**Two-phase hybrid stepper motor, NEMA 23 face**

**Who and why**
- Builders of small routers, feeders and positioning tables need a strong direct drive that holds position without feedback.
- They buy the bare motor and wire it to their own driver.

**Performance**
- 1.8 N m holding torque, both phases at 6 A
- 1.8 degrees a step; runs up to 600 rpm
- 0.3 ohm a phase; 48 V chopper driver
- Shaft load: 75 N across, 20 mm from the mounting face, together with 15 N pushing inward

**Fit**
- NEMA 23 face: 38.1 mm boss, 1.6 mm high; four 5.1 mm holes on a 47.14 mm square
- The machine's plate is tapped, so M5 socket screws go in from the motor's side
- Shaft 8 mm h6, ending 20.6 mm from the face, with a flat 0.5 mm deep and 15 mm long
- Body 76 mm long, inside the 58.4 mm square of the frame size; the lead exit may stand 3 mm proud of the body on one side
- At most 1.2 kg, as many ride on moving axes
- Four loose leads, at least 200 mm free

**Environment**
- Bolted to a metal plate that sheds heat at 1.5 K/W, in air up to 40 °C, with full current lasting
- Insulation class B: the winding may rise by 80 K
- IP40

**Making and cost**
- 50,000 a year
- Factory cost aim: 15 euros
- We are a maker of small electric motors. Our assembly hall also cuts metal, so steel chips are about.
- Our moulding machines don't fill deep plastic walls thinner than 0.85 mm.

**Design reasoning**

**What 1.8 N m asks of a 76 mm body**

At a rotor radius of about 17.4 mm, 1.8 N m is a rim force of 1.8 / 0.0174 = 103 N, all of it across the air gap. So torque depends on toothed length, magnet flux and a very small gap. Steps of 1.8 degrees with two phases need 360 / (4 × 1.8) = 50 rotor teeth.

The 75 N side load acts 26.5 mm ahead of the front bearing's middle, and the bearings are 62.5 mm apart. The front one carries 75 × 89 / 62.5 = 107 N and the rear one 32 N.

**Two short magnets or one**

One magnet between two long cores is cheaper. But a ring of 30 × 10.5 mm has a face of 620 mm², and a core 23 mm long has 50 × 0.85 × 23 = 978 mm² of tooth tips to feed. I use two magnets and four cores of 11.5 mm, so each magnet feeds 489 mm². Like poles face each other. The inner cores share their tooth position and the outer ones are turned half a tooth, 3.6 degrees.

The stator has eight poles. Their 45 degree spacing is 6.25 rotor teeth, which puts neighbouring poles a quarter tooth apart, as two phases need. Each pole has six teeth at 7 degrees against the rotor's 7.2, so they don't all line up at once and the detent is softer.

**No housing round the iron**

A 2 mm tube round the stack would leave the 58.4 mm frame unless the yoke lost 1 mm. The yoke is 3.2 mm thick and carries half the flux of a 5.5 mm pole neck, so it needs 2.75 mm. The painted stack is therefore the outside, clamped between two caps by four M3 screws. At 0.7 N m each pulls about 0.7 / (0.2 × 0.003) = 1.2 kN.

Stack and rear cap have scalloped corners, with flanks 4.57 mm from the mounting holes' centres. An M5 head has a radius of 4.25 mm and passes.

**Steel that is paid for once**

Both sets of sheets are 0.5 mm M400-50A, stamped in one progressive die. The rotor sheets are the discs from the stator's bore. Separate 36 mm squares of strip would take 36 × 36 × 46 mm of steel, 0.46 kg a motor or 23 tonnes a year, so the cost aim speaks for the shared strip. Half-sheared pegs lock the sheets; the last sheet of each stack is pierced instead, so that it ends flat.

**Keeping a 0.07 mm gap open**

The bore is 35 mm and the rotor 34.86 mm. The outside of the stack is stamped and painted, too coarse to centre on. Each cap instead has a 34.99 mm spigot that enters the honed bore, turned in one chucking with its bearing seat. The rotor is ground on its own shaft, between centres. Plain bushes need running play that this gap can't spare, so I use shielded 6000 ball bearings.

The magnets pull an off-centre rotor further off, by up to an estimated 360 N. With every fit at its limit, I estimate play, run-out and bending at 0.073 mm together, in a gap that is then 0.078 mm. That is the tightest margin in the motor.

**Shaft and end load**

The shaft is stainless 303, which is not magnetic and so doesn't bridge the magnets. Under the side load its weakest section is the 7.6 mm grinding groove behind the output end. Bending there is 75 × 21.5 / 43.1 = 37 MPa and torsion 1,800 / 86 = 21 MPa, together 52 MPa. Tripled for the groove's sharp corners it is 156 MPa; 303 endures about 240.

The cores press onto a knurl ground to 10.2 mm, against a 12.5 mm collar. A nylon spacer keeps the rear core 2 mm from the steel bearing. A wave washer pushes the rotor forward with 65 N, four times the 15 N end load, and a shim sets that force.

**Fifteen turns**

The 0.3 ohm decides the winding. A phase is 8.6 m of 0.8 mm wire: 0.0175 × 8.6 / 0.503 = 0.30 ohm. Thirty turns of half the section would give 1.2 ohm and four times the inductance. At 600 rpm the current alternates at 500 Hz; with an estimated 2 mH, 6 A then takes 38 V. Back-EMF and resistance add about 15 V at right angles, so 6 A needs √(38² + 15²) = 41 V of the 48 V in all.

Two phases lose 2 × 36 × 0.3 = 21.6 W cold and about 29 W hot. With 1.5 K/W at the plate and an estimated 0.75 K/W from winding to iron, the rise is 29 × 2.25 = 65 K, say 70. That counts on varnish filling the slots, and leaves out iron loss at speed and the way from iron to plate, for which 80 / 30 − 2.25 = 0.4 K/W is left.

**Insulators and caps**

Two PA6 V0 insulators line the slots from both ends. Their 0.85 mm walls are the thinnest we can fill, and they take room from the copper. The liners are 27 mm deep in a 54.5 mm stack, so 0.5 mm in the middle relies on enamel and varnish.

The caps are die-cast A380. Milling them from solid is too dear at this volume. Zinc would add about 140 g to a motor of 1.0 to 1.1 kg and use up the mass limit. Casting asks for draft, 1.5 degrees outside and 3 inside, and 0.4 mm of stock on turned faces.

**Wire and leads**

Each phase is one unbroken wire over four poles. Phase A crosses between its coils at the front and phase B at the rear, so they never share a lane. Phase A's ends return to the rear along two slots. Four 18 AWG leads are crimped on, sleeved, tied to two posts on the rear insulator and led out through a rubber grommet. A film on the rear cap's floor lies under the joints.

**Closing it before it is magnetic**

With chips about, a live rotor would collect them. The rotor is therefore built with blank magnets, then ground and washed.

1. Stack the stator, push in the insulators, wind, connect and tie the leads, varnish, hone and wash the bore, and fit the grommet.
2. Press the cores on the shaft, with magnets and washer between them, grind and wash, then add spacer and bearings.
3. Lay film, shim and wave washer in the rear cap. Add stator, rotor and front cap, and tighten the screws crosswise.
4. Magnetise the closed motor with two opposed coils, and stick on the label.

It is not meant to be opened afterwards: the magnets would drag the rotor against the bore. Service is replacement.

**Check against the brief**

- **Holding torque, 1.8 N m:** to be tested. I estimate about 1.9 N m when hot, which is little in hand; if it falls short, the magnets need a stronger grade than N35SH.
- **1.8 degree steps:** met, by 50 teeth and two phases.
- **600 rpm:** to be tested. Torque falls with speed: by estimate 48 V still drives 6 A there, which leaves at most 0.7 of the holding torque.
- **0.3 ohm, 6 A, 48 V:** met by calculation at 0.30 ohm; the leads add about 0.01.
- **Shaft loads:** strength and end load are met. At worst fits the gap stays open by only an estimated 0.005 mm, which is to be tested; if it closes, spigots and bearing seats need closer fits.
- **NEMA 23 face, M5 access, shaft and flat:** met: boss 38.1 × 1.6 mm, 5.1 mm holes on 47.14 mm, shaft 8 mm h6 to 20.6 mm, flat 0.5 × 15 mm.
- **Size:** met. The body is 76 mm long and 56.4 mm square; the grommet stands 1.2 mm proud.
- **Mass:** met, at 1.0 to 1.1 kg of 1.2: about 0.75 in sheets, 0.10 in caps, 0.08 in copper and 0.16 in the rest.
- **Leads:** met. The shortest has about 240 mm free.
- **80 K rise on the plate:** to be tested; about 70 K expected, without iron loss and the way to the plate, which must be worked out first. Whether the PA6 insulators last at that heat, as class B asks, is to be tested too; if not, they need a plastic rated for 130 °C. In free air the winding would pass 130 °C, so there the driver must lower the current at rest.
- **IP40:** to be tested. The grommet, flat joints and bearing shields close the motor; both caps have a 12 mm hole in front of a shield.
- **Chips and wall limit:** the wall limit is met, by 0.85 mm liners. Late magnetising keeps chips off the rotor, but that the coils saturate both magnets through the stator's iron is still to be calculated and tried.
- **15 euros at 50,000 a year:** not costed. Shared strip, cast caps and the missing housing serve it; a priced parts list must settle it before release.

design.py (build123d, millimetres) builds the pieces and their assembly, and ends with product, the parts list, where each made piece names the folder of its shop programs. Its other words: bodies: what moves as one, the first standing still; joins: how the copies of a body hold; joints: a tree, each at 0 in the pose drawn; flexible: thin and springy; cables: drawn only; order: each copy with the way it comes from, and how far; show: about six seconds of the product at work; in_place: wound, tied or threaded where it sits; yearly: how many are made in a year; spec: the ratings, loads, sizes and flows of such a product; drives: what moves each axis.

FILE: design.py
"""Two-phase hybrid stepper motor, NEMA 23, 76 mm long: 1.8 degrees a step, 6 A, 0.3 ohm, 1.8 N m."""
import math

from build123d import *


# Every piece has its z along the shaft. Stations count from the flange's face toward the rear.

# Body and NEMA 23 mounting face
SIDE = 56.4
BODY_L = 76
FRONT_L = 10.5
EAR_T = 5
CORNER_R = 3
SCALLOP_AT = 19  # centre line to the flank of a scallop
SCALLOP_R = 4.5  # the head of an M5 socket screw passes along the scallop
MOUNT_PITCH = 47.14  # NEMA 23
MOUNT_D = 5.1  # NEMA 23, passes M5
BOSS_D = 38.1  # NEMA 23 centring boss
BOSS_H = 1.6
SHAFT_HOLE_D = 12
EDGE = 0.3  # lead-in chamfer

# Tie screws, M3 with the head of ISO 7045
TIE_AT = (15.7, 25)
TIE_D = 3
TIE_PITCH = 0.5
TIE_L, TIE_THREAD_L = 70, 15
TIE_CLEAR_D = 3.4
TIE_HEAD_D = 5.6
TIE_HEAD_H = 2.4
POCKET_W = 7
POCKET_DEPTH = 2.8

# Stator laminations
SHEET = 0.5
STATOR_SHEETS = 109  # at the nominal thickness: the die gauges the strip and stacks to height
STACK_L = STATOR_SHEETS * SHEET
REAR_SEAT = FRONT_L + STACK_L
REAR_L = BODY_L - REAR_SEAT
POLES = 8
POLE_ANGLE = 360 / POLES
BORE_D = 35
NECK_W = 5.5
YOKE_AT = 25  # axis to the inside of the yoke
SHOE_AT = 19.1  # axis to the back of the pole shoes
MOUTH_W = 2.2  # opening between two shoes
SLOT_R = 0.8
POLE_TEETH = 6
POLE_TOOTH_ANGLE = 7
POLE_TOOTH_H = 0.9
TOOTH_W = 0.85  # stator and rotor, 0.39 of the pitch
ROOT_R = 0.3  # bottom of a tooth gap
LOCK_D = 1.5  # half-sheared pegs lock each sheet in the next
LOCK_H = 0.25
STATOR_LOCK_AT = 25.5

# Rotor: two stacks, each of two cores and a magnet. Its sheets come out of the stator's bore, so both grow alike with the strip's thickness
AIR_GAP = 0.07  # outlasts the play and run-out of spigots, seats and bearings, and the shaft's bending under side load and magnetic pull
ROTOR_D = BORE_D - 2 * AIR_GAP
ROTOR_TEETH = 50
ROTOR_TOOTH_H = 1.25
HALF_TOOTH = 180 / ROTOR_TEETH
CORE_SHEETS = 23
CORE_L = CORE_SHEETS * SHEET
CORE_BORE_D = 10.17  # 0.03 tight on the knurl's ground crests
ROTOR_LOCKS = 4
ROTOR_LOCK_AT = 11
MAGNET_D, MAGNET_BORE_D, MAGNET_T = 30, 10.5, 2
MID_WASHER_D, MID_WASHER_BORE_D, MID_WASHER_T = 17, 11, 0.5  # DIN 988
ROTOR_STACK_L = 2 * CORE_L + MAGNET_T
ROTOR_L = 2 * ROTOR_STACK_L + MID_WASHER_T
ROTOR_AT = FRONT_L + (STACK_L - ROTOR_L) / 2
SPACER_D, SPACER_BORE_D, SPACER_L = 14.6, 10.2, 2

# Bearings 6000-2Z with C3 clearance, preloaded from the rear
BEARING_BORE_D, BEARING_D, BEARING_W = 10, 26, 8
INNER_RING_D, OUTER_RING_BORE_D = 15.1, 21.4
BALL_D, BALL_CIRCLE_D = 4.8, 18.4
FRONT_BEARING_AT = ROTOR_AT - SPACER_L - BEARING_W
REAR_BEARING_AT = ROTOR_AT + ROTOR_L + SPACER_L
WAVE_D, WAVE_BORE_D, WAVE_T = 25.6, 20, 0.4
WAVE_FREE_H, WAVE_H = 1.2, 0.7  # free, and fitted at 65 N; it lies flat before the rotor reaches the rear spigot, and springs back
WAVE_PRESS = 0.2  # drawn so far into the outer ring that it presses on
SHIM_D, SHIM_BORE_D, SHIM_T = 25.8, 19, 0.3  # DIN 988, picked from 0.1 to 0.5 to set the preload; beyond that the stator takes a sheet more or less
SHIM_AT = REAR_BEARING_AT + BEARING_W + WAVE_H

# Shaft
SHAFT_D = 8  # h6
SHAFT_OUT = 20.6
SHAFT_CHAMFER = 0.5
FLAT_DEPTH, FLAT_L = 0.5, 15
JOURNAL_D = 10.002  # j5
CORE_SEAT_D = 10.2  # knurled, then ground to size over the crests
COLLAR_D = 12.5  # the front bearing stops on one face of it, the first core on the other
COLLAR_AT = FRONT_BEARING_AT + BEARING_W
SHOULDER_AT = 1.5
SHAFT_END = REAR_BEARING_AT + BEARING_W + SHAFT_CHAMFER
RELIEF_W, RELIEF_DEPTH = 1.1, 0.2  # run-outs for the grinding wheel
CENTRE_D = 2.5  # 60 degree centre holes

# Inside of the die-cast caps
STOCK = 0.4  # on the faces that are turned
OUTER_DRAFT = 1.5
INNER_DRAFT = 3
CAST_R = 1
ROOM_AT = 26.4  # axis to the wall of the room for the coil ends
FRONT_FLOOR_T = 4
REAR_FLOOR_T = 2
SPIGOT_D = 34.99  # h6: centres the cap in the stator's bore
SPIGOT_H = 1.2
BEARING_SEAT_D = 26.01  # H6: the outer rings slide
RING_RELIEF_D, RING_RELIEF_DEPTH = 21, 0.5  # the front shoulder bears on the outer ring only
NOTCH_W, NOTCH_SILL = 13, 2.2  # lead exit

# Insulators
WALL = 0.85
LINER_PLAY = 0.03  # a push fit: the liners are slit along their mouths, and give
LINER_L = 27
LINER_DRAFT = 0.5
LINER_CORNER_AT = 24.65  # the liners cut across the slots' outer corners, under the pins
RIM_AT, RIM_H = 25.1, 4.8  # the wall round the coil ends
LIP_AT, LIP_W, LIP_H = 18.4, 10, 4.8  # keeps a coil end out of the bore
SADDLE_W, SADDLE_H = 6.3, 1.2  # carries the first layer over the pole's edges
PIN_AT, PIN_W, PIN_H = 24.7, 2.8, 5.4  # guides the crossovers: axis to its inner face, width and height
LANE_W = 1.15  # between a pin and the rim
POST_W, POST_T, POST_H = 3.2, 1.8, 8  # the leads are tied to two posts, which are one with the rim up to its top

# Winding: four coils of 15 turns a phase, 8.6 m of enamelled wire, 0.3 ohm; varnished once the leads are tied down
WIRE_D = 0.8  # the copper, drawn without its enamel
ROW_PITCH = 0.9  # class F enamel of grade 2 makes the wire 0.884 at most
TURNS, LAYERS, ROWS = 15, 4, 4
LAYER_PITCH, END_PITCH = 0.8, 0.95  # the layers nest in the slots, and cross at the ends
FIRST_SIDE, FIRST_OUT = 4.35, 23.4  # first turn: from the pole's middle, and from the axis
FIRST_H = SADDLE_H + WIRE_D / 2
TOP_H = FIRST_H + (LAYERS - 1) * END_PITCH
WIRE_R = 1.2  # bends of the first layer and of the wire between coils
LANE_AT = RIM_AT - LANE_W / 2  # crossovers are laid slack, at 2 N, between the coil ends and the rim
LANE_H, LANE_LOW_H = 4.2, 3.2  # a crossover, and the start of a phase under it
THROUGH_AT = 22  # the ends of phase A run to the rear along the backs of two slots
TAIL_L = 2.5  # a coil's start lies so far along the lane

# Leads, 18 AWG in cross-linked polyethylene for 125 C, and their joints
LEAD_D = 1.8
LEAD_R = 3 * LEAD_D  # the tightest bend
LEAD_PITCH = 2.1
LEAD_TURNS = ((18.8, 7), (20.9, LEAD_R))  # where the inner and the outer lead turn toward the exit, and the radius
SPLICE_L = 4
SLEEVE_D, SLEEVE_L = 2.8, 7
JOINT_AT = (20.6, 23.4)  # inner and outer joint, from the axis; they lie on the coils to either side of the exit
LEAD_H = TOP_H + (WIRE_D + SLEEVE_D) / 2  # behind the stator's rear face
CORD_D = 0.5
TIE_TILT = 32  # the cord is lashed across two leads and their post
GROMMET_FLANGE_W, GROMMET_FLANGE_T = 15, 1.2
GROMMET_SQUEEZE = 1  # drawn so far into the notch's sill: stator and cap squeeze it by 10%
GROMMET_HOLE_D = 1.5  # grips a lead all round, by 17%
FILM_AT, FILM_BORE_D, FILM_T = 24.4, 39.4, 0.25
END_SLEEVE_D, END_SLEEVE_L = 3.6, 14
LABEL_L, LABEL_W, LABEL_T, LABEL_R = 50, 25, 0.1, 2


def tan(angle):
    return math.tan(math.radians(angle))


def polar(radius, angle):
    return Vector(radius, 0).rotate(Axis.Z, angle)


def tie_places(hand=1):
    """The four tie screws, seen along the shaft; hand=-1 from the other end."""
    return [Vector(TIE_AT[0], hand * TIE_AT[1]).rotate(Axis.Z, 90 * n) for n in range(4)]


def body_outline():
    """The square with scalloped corners that stator and caps share."""
    with BuildSketch() as outline:
        Rectangle(SIDE, 2 * SCALLOP_AT)
        Rectangle(2 * SCALLOP_AT, SIDE)
        fillet(outline.vertices().sort_by_distance((0, 0))[:4], SCALLOP_R)
        fillet(outline.vertices().sort_by_distance((0, 0))[-8:], CORNER_R)
    return outline.sketch


def octagon(reach, radius):
    """An octagon with a flat behind each pole, reach from the axis."""
    with BuildSketch() as outline:
        RegularPolygon(reach, POLES, major_radius=False, rotation=POLE_ANGLE / 2)
        fillet(outline.vertices(), radius)
    return outline.sketch


def ring(outside, bore, length, edge=0):
    with BuildPart() as part:
        with BuildSketch():
            Circle(outside / 2)
            Circle(bore / 2, mode=Mode.SUBTRACT)
        extrude(amount=length)
        if edge:
            chamfer(part.edges().filter_by(GeomType.CIRCLE), edge)
    return part.part


def turned(points):
    """The solid that an outline of (radius, z) sweeps about the axis."""
    with BuildPart() as part:
        with BuildSketch(Plane.XZ):
            with BuildLine():
                Polyline(*points, close=True)
            make_face()
        revolve(axis=Axis.Z)
    return part.part


# ---- Caps: z = 0 is the outer face, and z rises toward the stator ----

def cap_hub(seat, floor):
    """The bearing hub as cast, standing on the floor of the room."""
    top, rim = seat + SPIGOT_H + STOCK, SPIGOT_D / 2 + STOCK
    return turned([(0, floor), (rim + (top - floor) * tan(INNER_DRAFT), floor), (rim, top), (0, top)])


def cap_room(seat, floor):
    """The ring-shaped room for the coil ends."""
    with BuildPart() as room:
        with BuildSketch(Plane.XY.offset(seat + STOCK)):
            add(octagon(ROOM_AT, 2 * CAST_R))
        extrude(amount=floor - seat - STOCK, taper=INNER_DRAFT)
        add(cap_hub(seat, floor), mode=Mode.SUBTRACT)
        fillet(room.faces().sort_by(Axis.Z)[0].edges(), CAST_R)
    return room.part


def cap_core(seat, shoulder):
    """The bearing pocket as cast."""
    top, rim = seat + SPIGOT_H + STOCK, BEARING_D / 2 - STOCK
    with BuildPart() as core:
        with BuildSketch(Plane.XY.offset(top)):
            Circle(rim)
        extrude(amount=shoulder + STOCK - top, taper=INNER_DRAFT)
        fillet(core.edges().sort_by(Axis.Z)[0], CAST_R)
    return core.part


def cap_seat_cuts(seat, shoulder):
    """What one chucking takes off: the face that meets the stator, the spigot, the bearing seat and the shaft hole."""
    top, spigot, bore, hole = seat + SPIGOT_H, SPIGOT_D / 2, BEARING_SEAT_D / 2, SHAFT_HOLE_D / 2
    return turned([(0, -2 * BOSS_H), (hole, -2 * BOSS_H), (hole, shoulder), (bore, shoulder), (bore, top - EDGE), (bore + EDGE, top),
                   (spigot - EDGE, top), (spigot, top - EDGE), (spigot, seat - EDGE), (spigot + 2, seat - EDGE), (spigot + 3, seat),
                   (SIDE, seat), (SIDE, top + 1), (0, top + 1)])


def head_pocket():
    """Sinks a tie screw's head below the flange's face; open to the side."""
    with BuildPart() as pocket:
        with BuildSketch(Plane.XY.offset(-STOCK)):
            with Locations((TIE_AT[0], TIE_AT[1] + POCKET_W / 2)):
                SlotCenterToCenter(POCKET_W, POCKET_W + 2 * STOCK * tan(INNER_DRAFT), rotation=90)
        extrude(amount=POCKET_DEPTH + STOCK, taper=INNER_DRAFT)
        fillet(pocket.faces().sort_by(Axis.Z)[-1].edges(), CAST_R / 2)
    return pocket.part


def front_cap_casting():
    """Parted behind the ears."""
    with BuildPart() as cap:
        with BuildSketch(Plane.XY.offset(EAR_T)):
            RectangleRounded(SIDE, SIDE, CORNER_R)
        extrude(amount=-EAR_T - STOCK, taper=OUTER_DRAFT)
        with BuildSketch(-Plane.XY.offset(EAR_T)):
            add(body_outline())
        extrude(amount=EAR_T - FRONT_L - STOCK, taper=OUTER_DRAFT)
        with BuildSketch(Plane.XY.offset(-STOCK)):
            Circle(BOSS_D / 2 + STOCK)
        extrude(amount=-BOSS_H, taper=INNER_DRAFT)
        with PolarLocations(0, 4):
            add(head_pocket(), mode=Mode.SUBTRACT)
        add(cap_hub(FRONT_L, FRONT_L))
        add(cap_room(FRONT_L, FRONT_FLOOR_T), mode=Mode.SUBTRACT)
        add(cap_core(FRONT_L, FRONT_BEARING_AT), mode=Mode.SUBTRACT)
    return cap.part


def make_front_cap():
    boss, hole = BOSS_D / 2, SHAFT_HOLE_D / 2
    with BuildPart() as cap:
        add(front_cap_casting())
        add(cap_seat_cuts(FRONT_L, FRONT_BEARING_AT), mode=Mode.SUBTRACT)
        with Locations((0, 0, FRONT_BEARING_AT)):
            Cylinder(RING_RELIEF_D / 2, 2 * RING_RELIEF_DEPTH, mode=Mode.SUBTRACT)
        add(turned([(0, -2 * BOSS_H), (SIDE, -2 * BOSS_H), (SIDE, 0), (boss, 0), (boss, EDGE - BOSS_H), (boss - EDGE, -BOSS_H),
                    (hole + EDGE, -BOSS_H), (hole, EDGE - BOSS_H), (0, EDGE - BOSS_H)]), mode=Mode.SUBTRACT)  # flange face and boss
        with BuildSketch():
            with GridLocations(MOUNT_PITCH, MOUNT_PITCH, 2, 2):
                Circle(MOUNT_D / 2)
            with Locations(*tie_places()):
                Circle(TIE_CLEAR_D / 2)
        extrude(amount=FRONT_L, mode=Mode.SUBTRACT)
    return cap.part


def lead_notch(top):
    """The lead exit, from its sill up to top."""
    flare = (top - NOTCH_SILL) * tan(INNER_DRAFT)
    with BuildPart() as notch:
        with BuildSketch(Plane.YZ.offset(RIM_AT - 1)) as section:
            with BuildLine():
                Polyline((-NOTCH_W / 2, NOTCH_SILL), (NOTCH_W / 2, NOTCH_SILL), (NOTCH_W / 2 + flare, top), (-NOTCH_W / 2 - flare, top), close=True)
            make_face()
            fillet(section.vertices().group_by(Axis.Y)[0], CAST_R)
        extrude(amount=SIDE / 2 - RIM_AT + 2)
    return notch.part


def rear_cap_skin():
    """Parted at the face that meets the stator."""
    with BuildPart() as skin:
        with BuildSketch(Plane.XY.offset(REAR_L + STOCK)):
            add(body_outline())
        extrude(amount=-REAR_L - STOCK, taper=OUTER_DRAFT)
        fillet(skin.faces().sort_by(Axis.Z)[0].edges(), CAST_R / 2)
    return skin.part


def rear_cap_casting():
    with BuildPart() as cap:
        add(rear_cap_skin())
        add(cap_hub(REAR_L, REAR_L))
        add(cap_room(REAR_L, REAR_FLOOR_T), mode=Mode.SUBTRACT)
        add(cap_core(REAR_L, BODY_L - SHIM_AT - SHIM_T), mode=Mode.SUBTRACT)
        add(lead_notch(REAR_L + STOCK), mode=Mode.SUBTRACT)
    return cap.part


def make_rear_cap():
    with BuildPart() as cap:
        add(rear_cap_casting())
        add(cap_seat_cuts(REAR_L, BODY_L - SHIM_AT - SHIM_T), mode=Mode.SUBTRACT)
        with Locations(Plane.XY.offset(REAR_L)):
            with Locations(*tie_places(-1)):
                CounterSinkHole(TIE_D / 2, TIE_CLEAR_D / 2, counter_sink_angle=90)  # M3, through
    return cap.part


# ---- Laminations ----

def slot_corners(inset=0):
    """One half of a winding slot that lies along x, drawn in by inset: at the shoe, at the yoke, and the outer corner."""
    neck, yoke, shoe, half = NECK_W / 2 + inset, YOKE_AT - inset, SHOE_AT + inset, POLE_ANGLE / 2
    at_yoke = Vector(yoke, -neck).rotate(Axis.Z, half)
    return [(shoe, at_yoke.Y - (at_yoke.X - shoe) * tan(half)), (at_yoke.X, at_yoke.Y), (yoke / math.cos(math.radians(half)), 0)]


def stator_slot():
    """Corners (x, y, radius) of a winding slot and its mouth."""
    at_shoe, at_yoke, apex = slot_corners()
    side = [(BORE_D / 2 - 1, MOUTH_W / 2, ROOT_R), (SHOE_AT, MOUTH_W / 2, ROOT_R), (*at_shoe, SLOT_R), (*at_yoke, SLOT_R)]
    return [*side, (*apex, SLOT_R), *[(x, -y, r) for x, y, r in reversed(side)]]


def tooth_gap(tips, pitch_angle, depth):
    """Corners (x, y, radius) of a gap that lies along x between two teeth; depth is negative on the rotor."""
    mouth = polar(tips, pitch_angle / 2 - math.degrees(TOOTH_W / 2 / tips))
    root = Vector(tips + depth, 1.1 * ROOT_R)
    clear = mouth + (mouth - root) * 0.4
    return [(clear.X, clear.Y, 0.8 * ROOT_R), (root.X, root.Y, ROOT_R), (root.X, -root.Y, ROOT_R), (clear.X, -clear.Y, 0.8 * ROOT_R)]


def pole_gap_angles():
    return [POLE_ANGLE * pole + POLE_TOOTH_ANGLE * (n - (POLE_TEETH - 2) / 2) for pole in range(POLES) for n in range(POLE_TEETH - 1)]


def rounded_outline(corners):
    with BuildSketch() as outline:
        with BuildLine():
            FilletPolyline(*[c[:2] for c in corners], radius=[c[2] for c in corners], close=True)
        make_face()
    return outline.sketch


def stator_face():
    gap = rounded_outline(tooth_gap(BORE_D / 2, POLE_TOOTH_ANGLE, POLE_TOOTH_H))
    slot = rounded_outline(stator_slot())
    with BuildSketch() as face:
        add(body_outline())
        Circle(BORE_D / 2, mode=Mode.SUBTRACT)
        with PolarLocations(0, POLES, POLE_ANGLE / 2):
            add(slot, mode=Mode.SUBTRACT)
        with Locations(*[Rot(Z=angle) for angle in pole_gap_angles()]):
            add(gap, mode=Mode.SUBTRACT)
        with Locations(*tie_places(), *tie_places(-1)):  # eight holes: the stack fits either way round
            Circle(TIE_CLEAR_D / 2, mode=Mode.SUBTRACT)
    return face.sketch


def rotor_face():
    gap = rounded_outline(tooth_gap(ROTOR_D / 2, 2 * HALF_TOOTH, -ROTOR_TOOTH_H))
    with BuildSketch() as face:
        Circle(ROTOR_D / 2)
        Circle(CORE_BORE_D / 2, mode=Mode.SUBTRACT)
        with PolarLocations(0, ROTOR_TEETH):
            add(gap, mode=Mode.SUBTRACT)
    return face.sketch


def lamination(face, locks, lock_at, last):
    """A sheet with a peg above and a pit below each lock; the last of a stack is pierced there, so that the stack ends flat."""
    with BuildPart() as sheet:
        extrude(face, amount=SHEET, dir=(0, 0, 1))
        with BuildSketch():
            with PolarLocations(lock_at, locks):
                Circle(LOCK_D / 2)
        extrude(amount=SHEET if last else LOCK_H, mode=Mode.SUBTRACT)
        if not last:
            with BuildSketch(Plane.XY.offset(SHEET)):
                with PolarLocations(lock_at, locks):
                    Circle(LOCK_D / 2)
            extrude(amount=LOCK_H)
    return sheet.part


def make_stator_lamination():
    return lamination(stator_face(), POLES, STATOR_LOCK_AT, last=False)


def make_stator_end_lamination():
    return lamination(stator_face(), POLES, STATOR_LOCK_AT, last=True)


def make_rotor_lamination():
    return lamination(rotor_face(), ROTOR_LOCKS, ROTOR_LOCK_AT, last=False)


def make_rotor_end_lamination():
    return lamination(rotor_face(), ROTOR_LOCKS, ROTOR_LOCK_AT, last=True)


# ---- Shaft and what it carries ----

def shaft_outline():
    """(radius, z) from the output end to the rear end; z = 0 is the flange's face."""
    out, journal, seat, collar = SHAFT_D / 2, JOURNAL_D / 2, CORE_SEAT_D / 2, COLLAR_D / 2
    rear = ROTOR_AT + ROTOR_L + 2 * RELIEF_DEPTH
    return [(out - SHAFT_CHAMFER, -SHAFT_OUT), (out, SHAFT_CHAMFER - SHAFT_OUT),
            (out, SHOULDER_AT - RELIEF_W), (out - RELIEF_DEPTH, SHOULDER_AT - RELIEF_W), (out - RELIEF_DEPTH, SHOULDER_AT),
            (journal - EDGE, SHOULDER_AT), (journal, SHOULDER_AT + SHAFT_CHAMFER),
            (journal, COLLAR_AT - RELIEF_W), (journal - RELIEF_DEPTH, COLLAR_AT - RELIEF_W), (journal - RELIEF_DEPTH, COLLAR_AT),
            (collar, COLLAR_AT), (collar, ROTOR_AT),
            (seat - RELIEF_DEPTH, ROTOR_AT), (seat - RELIEF_DEPTH, ROTOR_AT + RELIEF_W), (seat, ROTOR_AT + RELIEF_W),
            (seat, rear - SHAFT_CHAMFER), (journal - RELIEF_DEPTH, rear), (journal - RELIEF_DEPTH, rear + RELIEF_W), (journal, rear + RELIEF_W),
            (journal, SHAFT_END - SHAFT_CHAMFER), (journal - EDGE, SHAFT_END)]


def make_shaft():
    centre = CENTRE_D / 2 / tan(30)
    with BuildPart() as shaft:
        add(turned([(0, centre - SHAFT_OUT), (CENTRE_D / 2, -SHAFT_OUT), *shaft_outline(), (CENTRE_D / 2, SHAFT_END), (0, SHAFT_END - centre)]))
        with Locations((0, FLAT_DEPTH - SHAFT_D / 2, -SHAFT_OUT)):
            Box(SHAFT_D, SHAFT_D, FLAT_L, align=(Align.CENTER, Align.MAX, Align.MIN), mode=Mode.SUBTRACT)
    return shaft.part


def make_spacer():
    lean = SPACER_L * tan(1)
    return turned([(SPACER_BORE_D / 2, 0), (SPACER_D / 2, 0), (SPACER_D / 2 - lean, SPACER_L), (SPACER_BORE_D / 2 + EDGE, SPACER_L),
                   (SPACER_BORE_D / 2 + lean, SPACER_L - EDGE)])


def make_magnet():
    return ring(MAGNET_D, MAGNET_BORE_D, MAGNET_T, EDGE)


def make_stack_washer():
    return ring(MID_WASHER_D, MID_WASHER_BORE_D, MID_WASHER_T)


def make_bearing_inner_ring():
    with BuildPart() as inner:
        add(ring(INNER_RING_D, BEARING_BORE_D, BEARING_W, EDGE))
        with Locations((0, 0, BEARING_W / 2)):
            Torus(BALL_CIRCLE_D / 2, BALL_D / 2 + 0.01, mode=Mode.SUBTRACT)  # raceway
    return inner.part


def make_bearing_outer_ring():
    with BuildPart() as outer:
        add(ring(BEARING_D, OUTER_RING_BORE_D, BEARING_W, EDGE))
        with Locations((0, 0, EDGE)):
            add(ring(OUTER_RING_BORE_D, INNER_RING_D + 0.2, BEARING_W - 2 * EDGE))  # shields and cage
        with Locations((0, 0, BEARING_W / 2)):
            Torus(BALL_CIRCLE_D / 2, BALL_D / 2)  # the balls' track
    return outer.part


def wave_edge(radius):
    wave = (WAVE_H + WAVE_PRESS - WAVE_T) / 2
    return Edge.make_spline([polar(radius, a) + Vector(0, 0, wave + wave * math.cos(math.radians(3 * a))) for a in range(0, 360, 10)], periodic=True)


def make_wave_washer():
    with BuildPart() as washer:
        extrude(Face.make_surface_from_curves(wave_edge(WAVE_BORE_D / 2), wave_edge(WAVE_D / 2)), amount=WAVE_T, dir=(0, 0, 1))
    return washer.part


def make_shim():
    return ring(SHIM_D, SHIM_BORE_D, SHIM_T)


# ---- Insulators: z = 0 lies on the stator's end, and the liners reach down into the slots ----

def liner_section(wall, z):
    """A liner's outside (wall = 0) or inside at height z, along x."""
    lean = -z * tan(LINER_DRAFT)
    at_shoe, at_yoke, apex = slot_corners(LINER_PLAY + wall + lean)
    back = LINER_CORNER_AT + WALL - wall - lean
    radius = WALL + EDGE - wall
    side = [(*at_shoe, radius), (*at_yoke, radius), (back, (apex[0] - back) / tan(POLE_ANGLE / 2), radius)]
    return Pos(Z=z) * rounded_outline([*side, *[(x, -y, r) for x, y, r in reversed(side)]])


def liner_body():
    with BuildPart() as body:
        loft([liner_section(0, 0), liner_section(0, -LINER_L)], ruled=True)
    return body.part


def liner_room():
    """The room for the wire in one liner, and its mouth, through which the winding needle runs."""
    with BuildPart() as room:
        loft([liner_section(WALL, WALL), liner_section(WALL, -LINER_L)], ruled=True)
        with BuildSketch(Plane.XY.offset(WALL)):
            with Locations((SHOE_AT, 0)):
                Rectangle(4, MOUTH_W + 2 * LINER_L * tan(LINER_DRAFT))
        extrude(amount=-WALL - LINER_L, taper=LINER_DRAFT)
    return room.part


def insulator_lip():
    with BuildPart() as lip:
        add(turned([(LIP_AT, 0), (LIP_AT + WALL + LIP_H * tan(1), 0), (LIP_AT + WALL + LIP_H * tan(0.5), LIP_H), (LIP_AT + LIP_H * tan(0.5), LIP_H)]))
        with BuildSketch(Plane.YZ):
            Trapezoid(LIP_W, LIP_H + 1, 70, align=(Align.CENTER, Align.MIN))
        extrude(amount=YOKE_AT, mode=Mode.INTERSECT)
    return lip.part


def rim_room():
    """The room for the coil ends, inside the rim."""
    with BuildPart() as room:
        with BuildSketch(Plane.XY.offset(RIM_H)):
            add(octagon(RIM_AT, CAST_R))
        extrude(amount=WALL - RIM_H, taper=LINER_DRAFT)
        fillet(room.faces().sort_by(Axis.Z)[0].edges(), EDGE)
    return room.part


def pin_section(z):
    """A pin on x, at z above its foot: flat toward the slot, and shaped behind to the bend of the crossovers."""
    lean = z * tan(LINER_DRAFT)
    back, half = (RIM_AT - LANE_W - lean) / math.cos(math.radians(POLE_ANGLE / 2)), PIN_W / 2 - lean
    side = [(PIN_AT + lean, half, EDGE - lean), (back - half * tan(POLE_ANGLE / 2), half, EDGE - lean)]
    return Pos(Z=WALL + z) * rounded_outline([*side, (back, 0, WIRE_R), *[(x, -y, r) for x, y, r in reversed(side)]])


def insulator_pin():
    with BuildPart() as pin:
        loft([pin_section(0), pin_section(PIN_H - WALL)], ruled=True)
    return pin.part


def insulator_post():
    """A post on x, on a foot that reaches into the rim's corner."""
    foot = (RIM_AT + WALL / 2) / math.cos(math.radians(POLE_ANGLE / 2)) - POST_W / 2 * tan(POLE_ANGLE / 2) + EDGE - PIN_AT
    with BuildPart() as post:
        for depth, height in ((foot, RIM_H), (POST_T, POST_H)):
            for z in (WALL, height):
                lean = 2 * z * tan(LINER_DRAFT)
                with BuildSketch(Plane.XY.offset(z)):
                    with Locations((PIN_AT + depth / 2, 0)):
                        RectangleRounded(depth - lean, POST_W - lean, 2 * EDGE - lean / 2)
            loft(ruled=True)
    return post.part


def insulator(posts):
    """posts: the corners that have a post; the others have a pin."""
    lean = RIM_H * tan(LINER_DRAFT)
    with BuildPart() as part:
        with BuildSketch():
            add(octagon(RIM_AT + WALL + lean, WALL + CAST_R))
        extrude(amount=RIM_H, taper=LINER_DRAFT)
        add(rim_room(), mode=Mode.SUBTRACT)
        add(turned([(0, 0), (LIP_AT, 0), (LIP_AT + WALL * tan(0.5), WALL), (0, WALL)]), mode=Mode.SUBTRACT)
        with PolarLocations(0, POLES, POLE_ANGLE / 2):
            add(liner_body())
            add(liner_room(), mode=Mode.SUBTRACT)
        with PolarLocations(0, POLES):
            add(insulator_lip())
        with BuildSketch(Plane.XY.offset(WALL)):
            with PolarLocations(FIRST_OUT - (ROWS - 1) * ROW_PITCH / 2, POLES):
                RectangleRounded(ROWS * ROW_PITCH, SADDLE_W, EDGE)
        extrude(amount=SADDLE_H - WALL, taper=10)
        for corner in range(POLES):
            add(insulator_post() if corner in posts else insulator_pin(), rotation=(0, 0, POLE_ANGLE * (corner + 0.5)))
    return part.part


def make_front_insulator():
    return insulator(posts=())


def make_rear_insulator():
    return insulator(posts=(0, POLES - 1))


# ---- Coils: z = 0 is the stator's face at which the wire comes and goes, and the pole lies along x ----

def coil_runs(sense):
    """The straight runs of a coil, wound layer on layer from the yoke's side: a point on each, its heading, and the radius of the bend into it.
    Every second layer lies half a row further in. The wire steps from row to row in the bends at the far end."""
    up, across = Vector(0, 0, 1), Vector(0, sense, 0)
    turns = [(layer, ROWS - 0.5 - n if layer % 2 else n) for layer in range(LAYERS) for n in range(ROWS)][:TURNS + 1]

    def place(layer, row, side, end):
        high = FIRST_H + layer * END_PITCH
        return Vector(FIRST_OUT - row * ROW_PITCH, side * sense * (FIRST_SIDE + layer * LAYER_PITCH), {"near": high, "face": 0, "far": -STACK_L - high}[end])

    runs = []
    for (layer, row), (next_layer, next_row) in zip(turns, turns[1:]):
        radius = WIRE_R + layer * LAYER_PITCH
        over = (row + next_row) / 2 if next_layer == layer else next_row + (next_row - row) / 2
        runs += [(place(layer, row if runs else -1, 0, "near"), across, radius),
                 (place(layer, row, 1, "face"), -up, radius),
                 (place(layer, over, 0, "far"), -across, radius),
                 (place(next_layer, next_row, -1, "face"), up, radius)]
    return runs


def coil_bends(runs):
    """Each quarter bend between two runs: where it begins, the headings before and after, its radius, and its step to the side."""
    arcs = []
    for (a, coming, _), (b, going, radius) in zip(runs, runs[1:]):
        normal = coming.cross(going)
        arcs.append((a + coming * ((b - a).dot(coming) - radius), coming, going, radius, normal * (b - a).dot(normal)))
    return arcs


def coil(sense):
    runs = coil_runs(sense)
    here = runs[0][0]
    with BuildPart() as part:
        with BuildLine():
            for begin, coming, going, radius, step in coil_bends(runs):
                arc = [begin + coming * polar(radius, a).Y + going * (radius - polar(radius, a).X) + step * (a / 90) for a in range(0, 91, 15)]
                Line(here, begin)
                if step.length > 0.01:
                    Spline(*arc, tangents=(coming, going))
                else:
                    ThreePointArc(*arc[::3])
                here = arc[-1]
            Line(here, runs[-1][0])
        with BuildSketch(Plane(runs[0][0], z_dir=runs[0][1])):
            Circle(WIRE_D / 2)
        sweep()
    return part.part


def make_forward_coil():
    return coil(1)


def make_reverse_coil():
    return coil(-1)


# ---- Lead joints, grommet and small pieces ----

def make_splice():
    """Crimps a lead's strands to the end of a phase."""
    return ring(LEAD_D, WIRE_D, SPLICE_L)


def make_joint_sleeve():
    return ring(SLEEVE_D, LEAD_D, SLEEVE_L)


def make_lead_tie():
    """Two leads are hitched in a loop of cord round a post, whose inner face is at the origin; without its knots"""
    near, far = POST_T + CORD_D / 2, LEAD_TURNS[0][0] / math.cos(math.radians(POLE_ANGLE / 2)) - PIN_AT - (LEAD_D + CORD_D) / 2
    half = (POST_W + CORD_D) / 2 / math.cos(math.radians(TIE_TILT))
    with BuildPart() as tie:
        with BuildLine() as loop:
            FilletPolyline((near, half), (far, half), (far, -half), (near, -half), radius=LEAD_D / 2, close=True)
        with BuildSketch(Plane(loop.line @ 0, z_dir=loop.line % 0)):
            Circle(CORD_D / 2)
        sweep()
    return tie.part


def make_grommet():
    """Lies on the stator's rear face and fills the cap's notch: a flange outside, two ears inside, and a hole that grips each lead."""
    inside, high = RIM_AT + WALL + RIM_H * tan(LINER_DRAFT), REAR_L - NOTCH_SILL
    with BuildPart() as grommet:
        add(Plane(origin=(0, 0, REAR_L + GROMMET_SQUEEZE), x_dir=(1, 0, 0), z_dir=(0, 0, -1)) * lead_notch(REAR_L + GROMMET_SQUEEZE))
        split(bisect_by=Plane.YZ.offset(inside))
        split(bisect_by=Plane.YZ.offset(SIDE / 2), keep=Keep.BOTTOM)
        with BuildSketch(Plane.YZ.offset(SIDE / 2)):
            RectangleRounded(GROMMET_FLANGE_W, high + GROMMET_FLANGE_T, CAST_R, align=(Align.CENTER, Align.MIN))
        extrude(amount=GROMMET_FLANGE_T)
        with BuildSketch(Plane.YZ.offset(inside)):
            with Locations((-NOTCH_W / 2, LEAD_H), (NOTCH_W / 2, LEAD_H)):
                RectangleRounded(GROMMET_FLANGE_W - NOTCH_W, 2 * (LEAD_H - RIM_H) - EDGE, CAST_R / 2)
        extrude(amount=-GROMMET_FLANGE_T)
        with BuildSketch(Plane.YZ.offset(inside)):
            with Locations((0, LEAD_H)):
                with GridLocations(LEAD_PITCH, 0, 4, 1):
                    Circle(GROMMET_HOLE_D / 2)
        extrude(amount=SIDE, mode=Mode.SUBTRACT)
    return grommet.part


def make_insulating_ring():
    with BuildPart() as film:
        with BuildSketch():
            add(octagon(FILM_AT, 2 * CAST_R))
            Circle(FILM_BORE_D / 2, mode=Mode.SUBTRACT)
        extrude(amount=FILM_T)
    return film.part


def make_label():
    with BuildPart() as label:
        with BuildSketch():
            RectangleRounded(LABEL_L, LABEL_W, LABEL_R)
        extrude(amount=LABEL_T)
    return label.part


def make_end_sleeve():
    return ring(END_SLEEVE_D, LEAD_D, END_SLEEVE_L, EDGE)


def make_tie_screw():
    with BuildPart() as screw:
        Cylinder(TIE_HEAD_D / 2, TIE_HEAD_H, align=(Align.CENTER, Align.CENTER, Align.MIN))
        fillet(screw.edges().sort_by(Axis.Z)[-1], TIE_HEAD_H / 2)
        Cylinder(TIE_D / 2, TIE_L, align=(Align.CENTER, Align.CENTER, Align.MAX))
        chamfer(screw.edges().sort_by(Axis.Z)[0], EDGE)
        for plane in (Plane.XZ, Plane.YZ):  # cross recess
            with BuildSketch(plane):
                with Locations((0, TIE_HEAD_H)):
                    Trapezoid(TIE_D, 0.7 * TIE_HEAD_H, 60, rotation=180, align=(Align.CENTER, Align.MIN))
            extrude(amount=TIE_D / 8, both=True, mode=Mode.SUBTRACT)
    return screw.part


# ---- Places. The shaft lies along x, the flange's face at x = 0, and the leads leave toward +y ----

AXIS_Z = SIDE / 2
CORES = [(ROTOR_AT + stack * (ROTOR_STACK_L + MID_WASHER_T) + core * (CORE_L + MAGNET_T), HALF_TOOTH * (stack != core))
         for stack in (0, 1) for core in (0, 1)]  # station and turn: north, south, south, north

LEAD_RUNS = {
    "black": [(77, 42, 29), (88, 44, 26), (102, 30, 23), (114, 23, 22), (130, 28, 23), (143, 26, 24), (145, 17, 18), (127, 8, 16), (112, 5, 17),
              (97, 8, 20), (88, 17, 29), (93, 24, 40), (101, 17, 45), (103, 7, 43), (105, -7, 40), (110, -19, 30), (114, -25, 20), (118, -33, 6),
              (124, -40, 2), (133, -47, 1)],
    "green": [(77, 38, 26), (86, 37, 20), (88, 20, 14), (96, 2, 14), (108, -8, 15), (122, -10, 14), (133, -6, 9), (130, 2, 2), (113, 5, 2),
              (102, 14, 3), (102, 27, 12), (113, 31, 24), (124, 27, 32), (133, 19, 36), (140, 5, 36), (145, -15, 33)],
    "red": [(78, 41, 32), (88, 38, 34), (87, 19, 37), (94, 4, 31), (107, 2, 25), (120, -4, 23), (129, -6, 14), (124, -7, 4), (106, -6, 4),
            (92, -6, 5), (88, -14, 4), (94, -21, 4), (112, -17, 3), (124, -15, 12), (137, -10, 22), (145, -2, 34), (137, -1, 44), (121, -9, 48),
            (104, -28, 45), (97, -45, 38), (98, -52, 28), (95, -61, 9), (91, -70, 3), (90, -79, END_SLEEVE_D / 2)],
    "blue": [(76, 44, 24), (88, 48, 28), (103, 37, 29), (114, 28, 27), (128, 23, 26), (131, 19, 18), (124, 20, 10), (106, 24, 8), (94, 34, 11),
             (93, 44, 22), (98, 42, 33), (110, 43, 41), (117, 36, 46), (124, 27, 45), (126, 16, 40), (128, 6, 24), (130, -2, 8), (137, -15, 2),
             (155, -29, 1), (170, -38, 1)],
}
LEAD_JOINTS = {"black": (1, 0), "green": (-1, 0), "red": (1, 1), "blue": (-1, 1)}  # side of the exit, and inner or outer: A+, A-, B+, B-
# The two phases never share a lane: A crosses over at the front, B at the rear. Poles are counted round each end as it is seen, from the lead exit.
FRONT_END, REAR_END = -1, 1
PHASE_POLES = {FRONT_END: (0, 2, 4, 6), REAR_END: (1, 3, 5, 7)}
REVERSE_COILS = [(end, pole) for end, poles in PHASE_POLES.items() for pole in poles[::2]]
FORWARD_COILS = [(end, pole) for end, poles in PHASE_POLES.items() for pole in poles[1::2]]


def station(x, turn=0):
    """A piece whose z points to the rear."""
    return Plane((x, 0, AXIS_Z), x_dir=(0, 1, 0), z_dir=(1, 0, 0)).location * Rot(Z=turn)


def reversed_station(x):
    """A piece whose z points to the front."""
    return station(x) * Rot(X=180)


def stator_end(end):
    """A piece that stands on that end of the stator."""
    return station(REAR_SEAT) if end == REAR_END else reversed_station(FRONT_L)


def on_pole(pole, side, out, high, end=REAR_END):
    """A point at one end of the stator: to the side of a pole's middle, out from the axis, and over the stator's face."""
    return (stator_end(end) * Rot(Z=POLE_ANGLE * pole) * Pos(out, side, high)).position


def on_joint(colour, along):
    """A point on a joint's axis, so far from its middle toward the winding."""
    side, lane = LEAD_JOINTS[colour]
    return on_pole(side, side * along, JOINT_AT[lane], LEAD_H)


def joint_place(colour, length):
    return Plane(on_joint(colour, -length / 2), z_dir=on_joint(colour, 1) - on_joint(colour, 0)).location


def at_corner(pole, out, high, end=REAR_END):
    """The corner of a lane after that pole."""
    return on_pole(pole, out * tan(POLE_ANGLE / 2), out, high, end)


def rounded_way(corners, radii):
    """Points and headings of a wire through corners, each rounded."""
    way = [(corners[0], (corners[1] - corners[0]).normalized())]
    for before, corner, after, radius in zip(corners, corners[1:], corners[2:], radii):
        coming, going = (corner - before).normalized(), (after - corner).normalized()
        reach = radius * tan(coming.get_angle(going) / 2)
        way += [(corner - coming * reach, coming), (corner + going * reach, going)]
    return [*way, (corners[-1], way[-1][1])]


def coil_start(pole, end):
    """The last stretch of the wire that leads into a coil, low in the lane."""
    side = TAIL_L if (end, pole) in REVERSE_COILS else -TAIL_L
    return [on_pole(pole, side, LANE_AT, FIRST_H, end), on_pole(pole, 0, coil_runs(1)[0][0].X, FIRST_H, end)]


def coil_finish(pole, end):
    """From a coil's last run: a reverse coil's wire rises into the lane, a forward coil's runs on over the top layer."""
    last = coil_runs(-1)[-1][0]
    if (end, pole) in REVERSE_COILS:
        return [on_pole(pole, last.Y, out, high, end) for out, high in ((last.X, 0), (last.X, LANE_H - 2 * ROW_PITCH), (LANE_AT, LANE_H))]
    return [on_pole(pole, side, last.X, high, end) for side, high in ((-last.Y, 0), (-last.Y, TOP_H), (FIRST_SIDE, TOP_H))]


def crossover(pole, end):
    """From a coil behind two pins, clear of the other phase's coil between them, and down into the next."""
    forward = (end, pole) in FORWARD_COILS
    return [*coil_finish(pole, end), *([on_pole(pole, FIRST_SIDE + TAIL_L, LANE_AT, LANE_H, end)] if forward else []),
            at_corner(pole, LANE_AT, LANE_H, end), at_corner(pole + 1, LANE_AT, LANE_H, end),
            on_pole(pole + 2, TAIL_L if forward else -FIRST_SIDE - TAIL_L, LANE_AT, LANE_H, end), *coil_start(pole + 2, end)]


def through_slot(colour):
    """From an inner joint down the next slot to the front end."""
    side = LEAD_JOINTS[colour][0]
    rear, front = (1, POLES - 2)[::side]
    return [on_joint(colour, -SPLICE_L / 2), at_corner(rear, JOINT_AT[0], LEAD_H), at_corner(rear, THROUGH_AT, FIRST_H),
            at_corner(front, THROUGH_AT, LANE_H, FRONT_END)]


def winding_ways():
    """Each phase's wire where it isn't coiled: from its first joint, three crossovers, and on to its last joint."""
    a_start = [*through_slot("green"), on_pole(1, FIRST_SIDE + WIRE_R, LANE_AT, LANE_LOW_H, FRONT_END),
               at_corner(0, LANE_AT, LANE_LOW_H, FRONT_END), *coil_start(0, FRONT_END)]
    a_finish = [*coil_finish(6, FRONT_END), *reversed(through_slot("black"))]
    b_start = [on_joint("red", -SPLICE_L / 2), on_joint("red", 2 * TAIL_L), on_pole(1, 2 * TAIL_L, LANE_AT, LANE_LOW_H),
               on_pole(1, 2 * TAIL_L, LANE_AT, FIRST_H), *coil_start(1, REAR_END)]
    b_finish = [coil_finish(7, REAR_END)[0], on_joint("blue", coil_runs(-1)[-1][0].Y), on_joint("blue", -SPLICE_L / 2)]
    crossovers = [crossover(pole, end) for end, poles in PHASE_POLES.items() for pole in poles[:-1]]
    return [rounded_way(corners, [WIRE_R] * len(corners)) for corners in (a_start, a_finish, b_start, b_finish, *crossovers)]


def lead_way(colour):
    """Points and headings of a lead: from its splice past its post, through the grommet and on to its free end."""
    side, lane = LEAD_JOINTS[colour]
    across, (turn_at, radius) = side * (lane + 0.5) * LEAD_PITCH, LEAD_TURNS[lane]
    bend = on_pole(0, side * (JOINT_AT[lane] * math.sqrt(2) - turn_at), turn_at, LEAD_H)
    way = rounded_way([on_joint(colour, -SPLICE_L / 2), bend, on_pole(0, across, turn_at, LEAD_H),
                       on_pole(0, across, SIDE / 2 + 2 * GROMMET_FLANGE_T, LEAD_H)], (LEAD_R, radius))
    run = [way[-1][0], *map(Vector, LEAD_RUNS[colour])]
    legs = [(b - a).normalized() for a, b in zip(run, run[1:])]
    headings = [(a + b).normalized() for a, b in zip(legs, legs[1:])] + [Vector(legs[-1].X, legs[-1].Y).normalized()]
    sleeved = [(run[-1] + headings[-1] * END_SLEEVE_L, headings[-1])] if colour == "red" else []
    return way + list(zip(run[1:], headings)) + sleeved


def cable(diameter, finish, way):
    return {"d": diameter, "finish": finish, "through": [["stator", list(point), list(heading)] for point, heading in way]}

RED_END, RED_HEADING = lead_way("red")[-1]

if __name__ == "__main__":
    stator_sheet, rotor_sheet, rotor_end_sheet = make_stator_lamination(), make_rotor_lamination(), make_rotor_end_lamination()
    forward_coil, reverse_coil = make_forward_coil(), make_reverse_coil()
    magnet, screw = make_magnet(), make_tie_screw()
    inner_ring, outer_ring = make_bearing_inner_ring(), make_bearing_outer_ring()
    splice, sleeve, tie = make_splice(), make_joint_sleeve(), make_lead_tie()
    assembly = Compound(children=[
        station(0) * make_front_cap(),  # Front cap-1
        reversed_station(BODY_L) * make_rear_cap(),  # Rear cap-1
        *[station(FRONT_L + n * SHEET) * stator_sheet for n in range(STATOR_SHEETS - 1)],  # Stator lamination
        station(REAR_SEAT - SHEET) * make_stator_end_lamination(),  # Stator end lamination-1
        reversed_station(FRONT_L) * make_front_insulator(),  # Front insulator-1
        station(REAR_SEAT) * make_rear_insulator(),  # Rear insulator-1
        *[stator_end(end) * Rot(Z=POLE_ANGLE * pole) * reverse_coil for end, pole in REVERSE_COILS],  # Reverse coil
        *[stator_end(end) * Rot(Z=POLE_ANGLE * pole) * forward_coil for end, pole in FORWARD_COILS],  # Forward coil
        *[joint_place(colour, SPLICE_L) * splice for colour in LEAD_JOINTS],  # Splice
        *[joint_place(colour, SLEEVE_L) * sleeve for colour in LEAD_JOINTS],  # Joint sleeve
        *[station(REAR_SEAT + LEAD_H, side * POLE_ANGLE / 2) * Pos(X=PIN_AT) * Rot(X=side * TIE_TILT) * tie for side in (1, -1)],  # Lead tie
        station(REAR_SEAT) * make_grommet(),  # Grommet-1
        reversed_station(BODY_L - REAR_FLOOR_T) * make_insulating_ring(),  # Insulating ring-1
        station(0) * make_shaft(),  # Shaft-1
        *[station(x + n * SHEET, turn) * rotor_sheet for x, turn in CORES for n in range(CORE_SHEETS - 1)],  # Rotor lamination
        *[station(x + CORE_L - SHEET, turn) * rotor_end_sheet for x, turn in CORES],  # Rotor end lamination
        *[station(x + CORE_L) * magnet for x, turn in CORES[::2]],  # Magnet
        station(ROTOR_AT + ROTOR_STACK_L) * make_stack_washer(),  # Stack washer-1
        station(ROTOR_AT + ROTOR_L) * make_spacer(),  # Spacer-1
        *[station(x) * inner_ring for x in (FRONT_BEARING_AT, REAR_BEARING_AT)],  # Bearing inner ring
        *[station(x) * outer_ring for x in (FRONT_BEARING_AT, REAR_BEARING_AT)],  # Bearing outer ring
        station(SHIM_AT - WAVE_H - WAVE_PRESS) * make_wave_washer(),  # Wave washer-1
        station(SHIM_AT) * make_shim(),  # Shim-1
        *[station(POCKET_DEPTH) * Pos(place) * Rot(X=180) * screw for place in tie_places()],  # Tie screw
        Pos(FRONT_L + STACK_L / 2, 0, SIDE) * make_label(),  # Label-1
        Plane(RED_END, z_dir=-RED_HEADING).location * make_end_sleeve(),  # End sleeve-1
    ])


def copies(name, count):
    return [f"{name}-{n + 1}" for n in range(count)]


def stacked(names):
    return [{"put": names[:1]}, *[{"put": [name], "from": REAR, "travel": 2} for name in names[1:]]]


def put(name, way, travel):
    return {"put": name if isinstance(name, list) else [name], "from": way, "travel": travel}


FRONT, REAR = [-1, 0, 0], [1, 0, 0]
STATOR_STACK = [*copies("Stator lamination", STATOR_SHEETS - 1), "Stator end lamination-1"]
ROTOR_SHEETS = copies("Rotor lamination", len(CORES) * (CORE_SHEETS - 1))
ROTOR_CORES = [[*ROTOR_SHEETS[n * (CORE_SHEETS - 1):(n + 1) * (CORE_SHEETS - 1)], f"Rotor end lamination-{n + 1}"] for n in range(len(CORES))]
COILS = [f"{sense} coil-{n}" for n in (1, 2, 3, 4) for sense in ("Reverse", "Forward")]  # as they are wound: phase A, then phase B
LEAD_FINISHES = {"black": "black plastic", "green": "#18a874 plastic", "red": "#d42444 plastic", "blue": "#1c6cd4 plastic"}
LOAD_AT = [-20, 0, AXIS_Z]

product = {
    "name": "NEMA 23 hybrid stepper motor, 76 mm, 6 A, 1.8 N m",
    "yearly": 50000,
    "pieces": {
        "Front cap": {"folder": "front_cap", "material": "aluminium A380", "finish": "aluminium"},
        "Rear cap": {"folder": "rear_cap", "material": "aluminium A380", "finish": "aluminium",
                     "threads": [{"male": False, "d": TIE_D, "pitch": TIE_PITCH, "from": [p.X, p.Y, REAR_L], "to": [p.X, p.Y, 0]} for p in tie_places(-1)]},
        # The stator is honed, painted outside and oiled in the bore as one stack; each sheet lists these steps for it
        "Stator lamination": {"folder": "stator_lamination", "material": "electrical steel M400-50A", "finish": "black paint"},
        "Stator end lamination": {"folder": "stator_end_lamination", "material": "electrical steel M400-50A", "finish": "black paint"},
        "Front insulator": {"folder": "front_insulator", "material": "PA6 V0", "finish": "white plastic"},
        "Rear insulator": {"folder": "rear_insulator", "material": "PA6 V0", "finish": "white plastic"},
        # Class F varnish is trickled into the wound stator: it fills the slots and liners, and sets coils, crossovers and joints fast
        "Forward coil": {"folder": "forward_coil", "material": "copper", "finish": "copper", "flexible": True},
        "Reverse coil": {"folder": "reverse_coil", "material": "copper", "finish": "copper", "flexible": True},
        # Lead and winding wire lie side by side in the splice; the lead is drawn only to its end face
        "Splice": {"bought": "crimp splice for magnet wire 0.8 and 18 AWG, 10 A", "material": "brass C260", "finish": "brass", "grams": 0.07},
        "Joint sleeve": {"bought": "heat-shrink sleeve 3.2 / 1.6 x 7, 135 C", "material": "polyolefin", "finish": "black plastic", "grams": 0.03, "flexible": True},
        "Lead tie": {"bought": "lacing cord 0.5", "material": "polyester cord", "finish": "white fabric", "grams": 0.01, "flexible": True},
        "Grommet": {"folder": "grommet", "material": "rubber EPDM", "finish": "black rubber"},
        "Insulating ring": {"folder": "insulating_ring", "material": "PET", "finish": "white plastic"},
        "Shaft": {"folder": "shaft", "material": "stainless steel 303", "finish": "ground steel"},
        # The cores are ground, washed and oiled on the shaft, between its centres, while the magnets are still blank.
        "Rotor lamination": {"folder": "rotor_lamination", "material": "electrical steel M400-50A", "finish": "bright steel"},
        "Rotor end lamination": {"folder": "rotor_end_lamination", "material": "electrical steel M400-50A", "finish": "bright steel"},
        "Magnet": {"bought": "ring magnet 30 x 10.5 x 2, oriented along, supplied unmagnetised, neodymium N35SH, 150 C",
                   "material": "neodymium magnet", "finish": "nickel", "grams": 9.3},
        "Stack washer": {"bought": "shim ring DIN 988 11 x 17 x 0.5", "material": "steel", "finish": "bright steel", "grams": 0.52},
        "Spacer": {"folder": "spacer", "material": "PA6-GF30", "finish": "black plastic"},
        "Bearing inner ring": {"bought": "BEARING 6000", "grams": 5},
        "Bearing outer ring": {"bought": "BEARING 6000", "grams": 14},  # with balls, cage and shields: 19 g a bearing
        "Wave washer": {"bought": f"wave spring washer for bearing 6000, {WAVE_D} x {WAVE_BORE_D} x {WAVE_T}, free height {WAVE_FREE_H}, 65 N at {WAVE_H}",
                        "material": "spring steel", "finish": "blackened steel", "grams": 0.63, "flexible": True},
        "Shim": {"bought": "shim ring DIN 988 19 x 26 x 0.3", "material": "steel", "finish": "bright steel", "grams": 0.56},
        "Tie screw": {"bought": "pan head motor tie screw M3 x 70, cross recess, 8.8, with locking patch", "material": "steel", "finish": "zinc steel", "grams": 4.1,
                      "threads": [{"male": True, "d": TIE_D, "pitch": TIE_PITCH, "from": [0, 0, TIE_THREAD_L - TIE_L], "to": [0, 0, -TIE_L]}]},
        "Label": {"folder": "label", "material": "PET", "finish": "white plastic"},
        "End sleeve": {"bought": "insulating end sleeve 3.6 x 14 for 18 AWG", "material": "PVC", "finish": "black plastic", "grams": 0.15},
    },
    "bodies": {
        "stator": ["Front cap-1"],
        "rotor": ["Shaft-1", *sum(ROTOR_CORES, []), *copies("Magnet", 2), "Stack washer-1", "Spacer-1", *copies("Bearing inner ring", 2)],
    },
    "joins": [
        # The sheets are interlocked: the die presses each one's half-sheared pegs, 0.01 tight, into the next; drawn size for size as a crimp
        *[[a, b, "crimp"] for stack in (STATOR_STACK, *ROTOR_CORES) for a, b in zip(stack, stack[1:])],
        *[[sheet, "Shaft-1", "press"] for sheet in sum(ROTOR_CORES, [])[int(RELIEF_W / SHEET):]],  # on the knurl, with glue in its grooves as well
        *[[f"Magnet-{n + 1}", sheet, "glue"] for n in (0, 1) for sheet in (ROTOR_CORES[2 * n][-1], ROTOR_CORES[2 * n + 1][0])],
        *[[inner, "Shaft-1", "press"] for inner in copies("Bearing inner ring", 2)],
        *[[f"Joint sleeve-{n}", f"Splice-{n}", "press"] for n in (1, 2, 3, 4)],  # shrunk on by heat
        # The varnish beds the inner joints on their coils, and the outer joints on the inner ones
        *[[f"Joint sleeve-{n}", other, "glue"] for n, other in enumerate(("Reverse coil-3", "Forward coil-4", "Joint sleeve-1", "Joint sleeve-2"), 1)],
        *[[cord, "Rear insulator-1", "tie"] for cord in copies("Lead tie", 2)],
        ["Insulating ring-1", "Rear cap-1", "glue"],
        ["Label-1", STATOR_STACK[STATOR_SHEETS // 2], "glue"],  # it sticks to all the sheets under it
    ],
    "joints": [{"name": "shaft", "type": "hinge", "on": "stator", "moves": "rotor", "at": [0, 0, AXIS_Z], "axis": REAR}],
    # All eight coils and both magnets drive it. Like every stepper it is rated by its holding torque, with 6 A in both phases.
    # Field and teeth give 1.9 N m or more at rest; it steps against 0.7 of that, and against less as the speed rises
    "drives": [{"joint": "shaft", "by": ["Forward coil-1", "Magnet-1"], "rated": 1.8, "peak": 1.8, "speed": 3600, "brake": False}],
    # Supply: a two-phase chopper driver outside the motor, fed with 24 to 60 V, gives 6 A a phase; it holds the fuse and the stop input.
    # Phase A, 6 A, 1.8 V: driver A+, black lead, Splice-1, the coils on the four even poles, Splice-2, green lead, driver A-.
    # Phase B, 6 A, 1.8 V: driver B+, red lead, Splice-3, the coils on the four odd poles, Splice-4, blue lead, driver B-.
    # Each phase is one unbroken wire: the copper runs are that wire between its coils. There is no brake, encoder or sensor.
    "cables": [*[cable(LEAD_D, finish, lead_way(colour)) for colour, finish in LEAD_FINISHES.items()],
               *[cable(WIRE_D, "copper", way) for way in winding_ways()]],
    "order": [
        {"group": "wound stator", "steps": [
            *stacked(STATOR_STACK),
            put("Front insulator-1", FRONT, 30),
            put("Rear insulator-1", REAR, 30),
            *[{"put": [winding], "in_place": "wound"} for winding in COILS],  # round pole and insulators, which they then hold
            put(copies("Splice", 4), REAR, 5),
            *[{"put": [sleeve_copy], "in_place": "threaded"} for sleeve_copy in copies("Joint sleeve", 4)],
            {"put": copies("Lead tie", 2), "in_place": "tied"},  # then the winding is varnished, and the bore honed and washed
            put("Grommet-1", [0, 1, 0], 10),  # drawn along the leads from their free ends
        ]},
        *[{"group": f"core {n + 1}", "steps": stacked(core)} for n, core in enumerate(ROTOR_CORES)],
        {"group": "rotor", "steps": [
            {"put": ["Shaft-1"]},  # the cores are stacked against its collar; a comb in the press's nest holds each by its teeth, and sets the half tooth
            put("@core 1", REAR, 65), put("Magnet-1", REAR, 55), put("@core 2", REAR, 50), put("Stack washer-1", REAR, 40),
            put("@core 3", REAR, 40), put("Magnet-2", REAR, 30), put("@core 4", REAR, 25),
            put("Spacer-1", REAR, 15),  # after the glue has cured and the rotor is ground and washed
            put(["Bearing inner ring-1", "Bearing outer ring-1"], FRONT, 35),
            put(["Bearing inner ring-2", "Bearing outer ring-2"], REAR, 15),
        ]},
        {"put": ["Rear cap-1"]},
        put("Insulating ring-1", FRONT, 15),
        put("Shim-1", FRONT, 15),
        put("Wave washer-1", FRONT, 15),
        put("@wound stator", FRONT, 15),
        put("@rotor", FRONT, 75),  # not yet magnetic, so nothing draws it against the bore
        put("Front cap-1", FRONT, 35),
        put(copies("Tie screw", 4), FRONT, 75),  # crosswise, to 0.7 N m; then two opposed coils round the closed motor magnetise the rotor
        put("Label-1", [0, 0, 1], 5),
        put("End sleeve-1", list(RED_HEADING), END_SLEEVE_L),
    ],
    "show": [*[{"move": {"shaft": 1.8 * n}, "seconds": 0.2} for n in (1, 2, 3, 4)], {"move": {"shaft": 90}, "seconds": 0.8},
             {"move": {"shaft": 810}, "seconds": 2.4, "steady": True}, {"move": {"shaft": 0}, "seconds": 2}],
    # 6 A in both phases is a lasting rating when it is bolted to a metal plate (1.5 K/W) in air up to 40 C: the winding rises by 70 K, class B allows 80.
    "spec": {"grams": 1000, "volts": 48, "watts": 21.6, "ip": 40, "mates": [["Front cap-1", "NEMA 23"]],
             "loads": [{"on": "Shaft-1", "newtons": 75, "way": [0, 0, -1], "at": LOAD_AT}, {"on": "Shaft-1", "newtons": 15, "way": REAR, "at": LOAD_AT},
                       {"joint": "shaft", "newton_metres": 1.8}]},
}
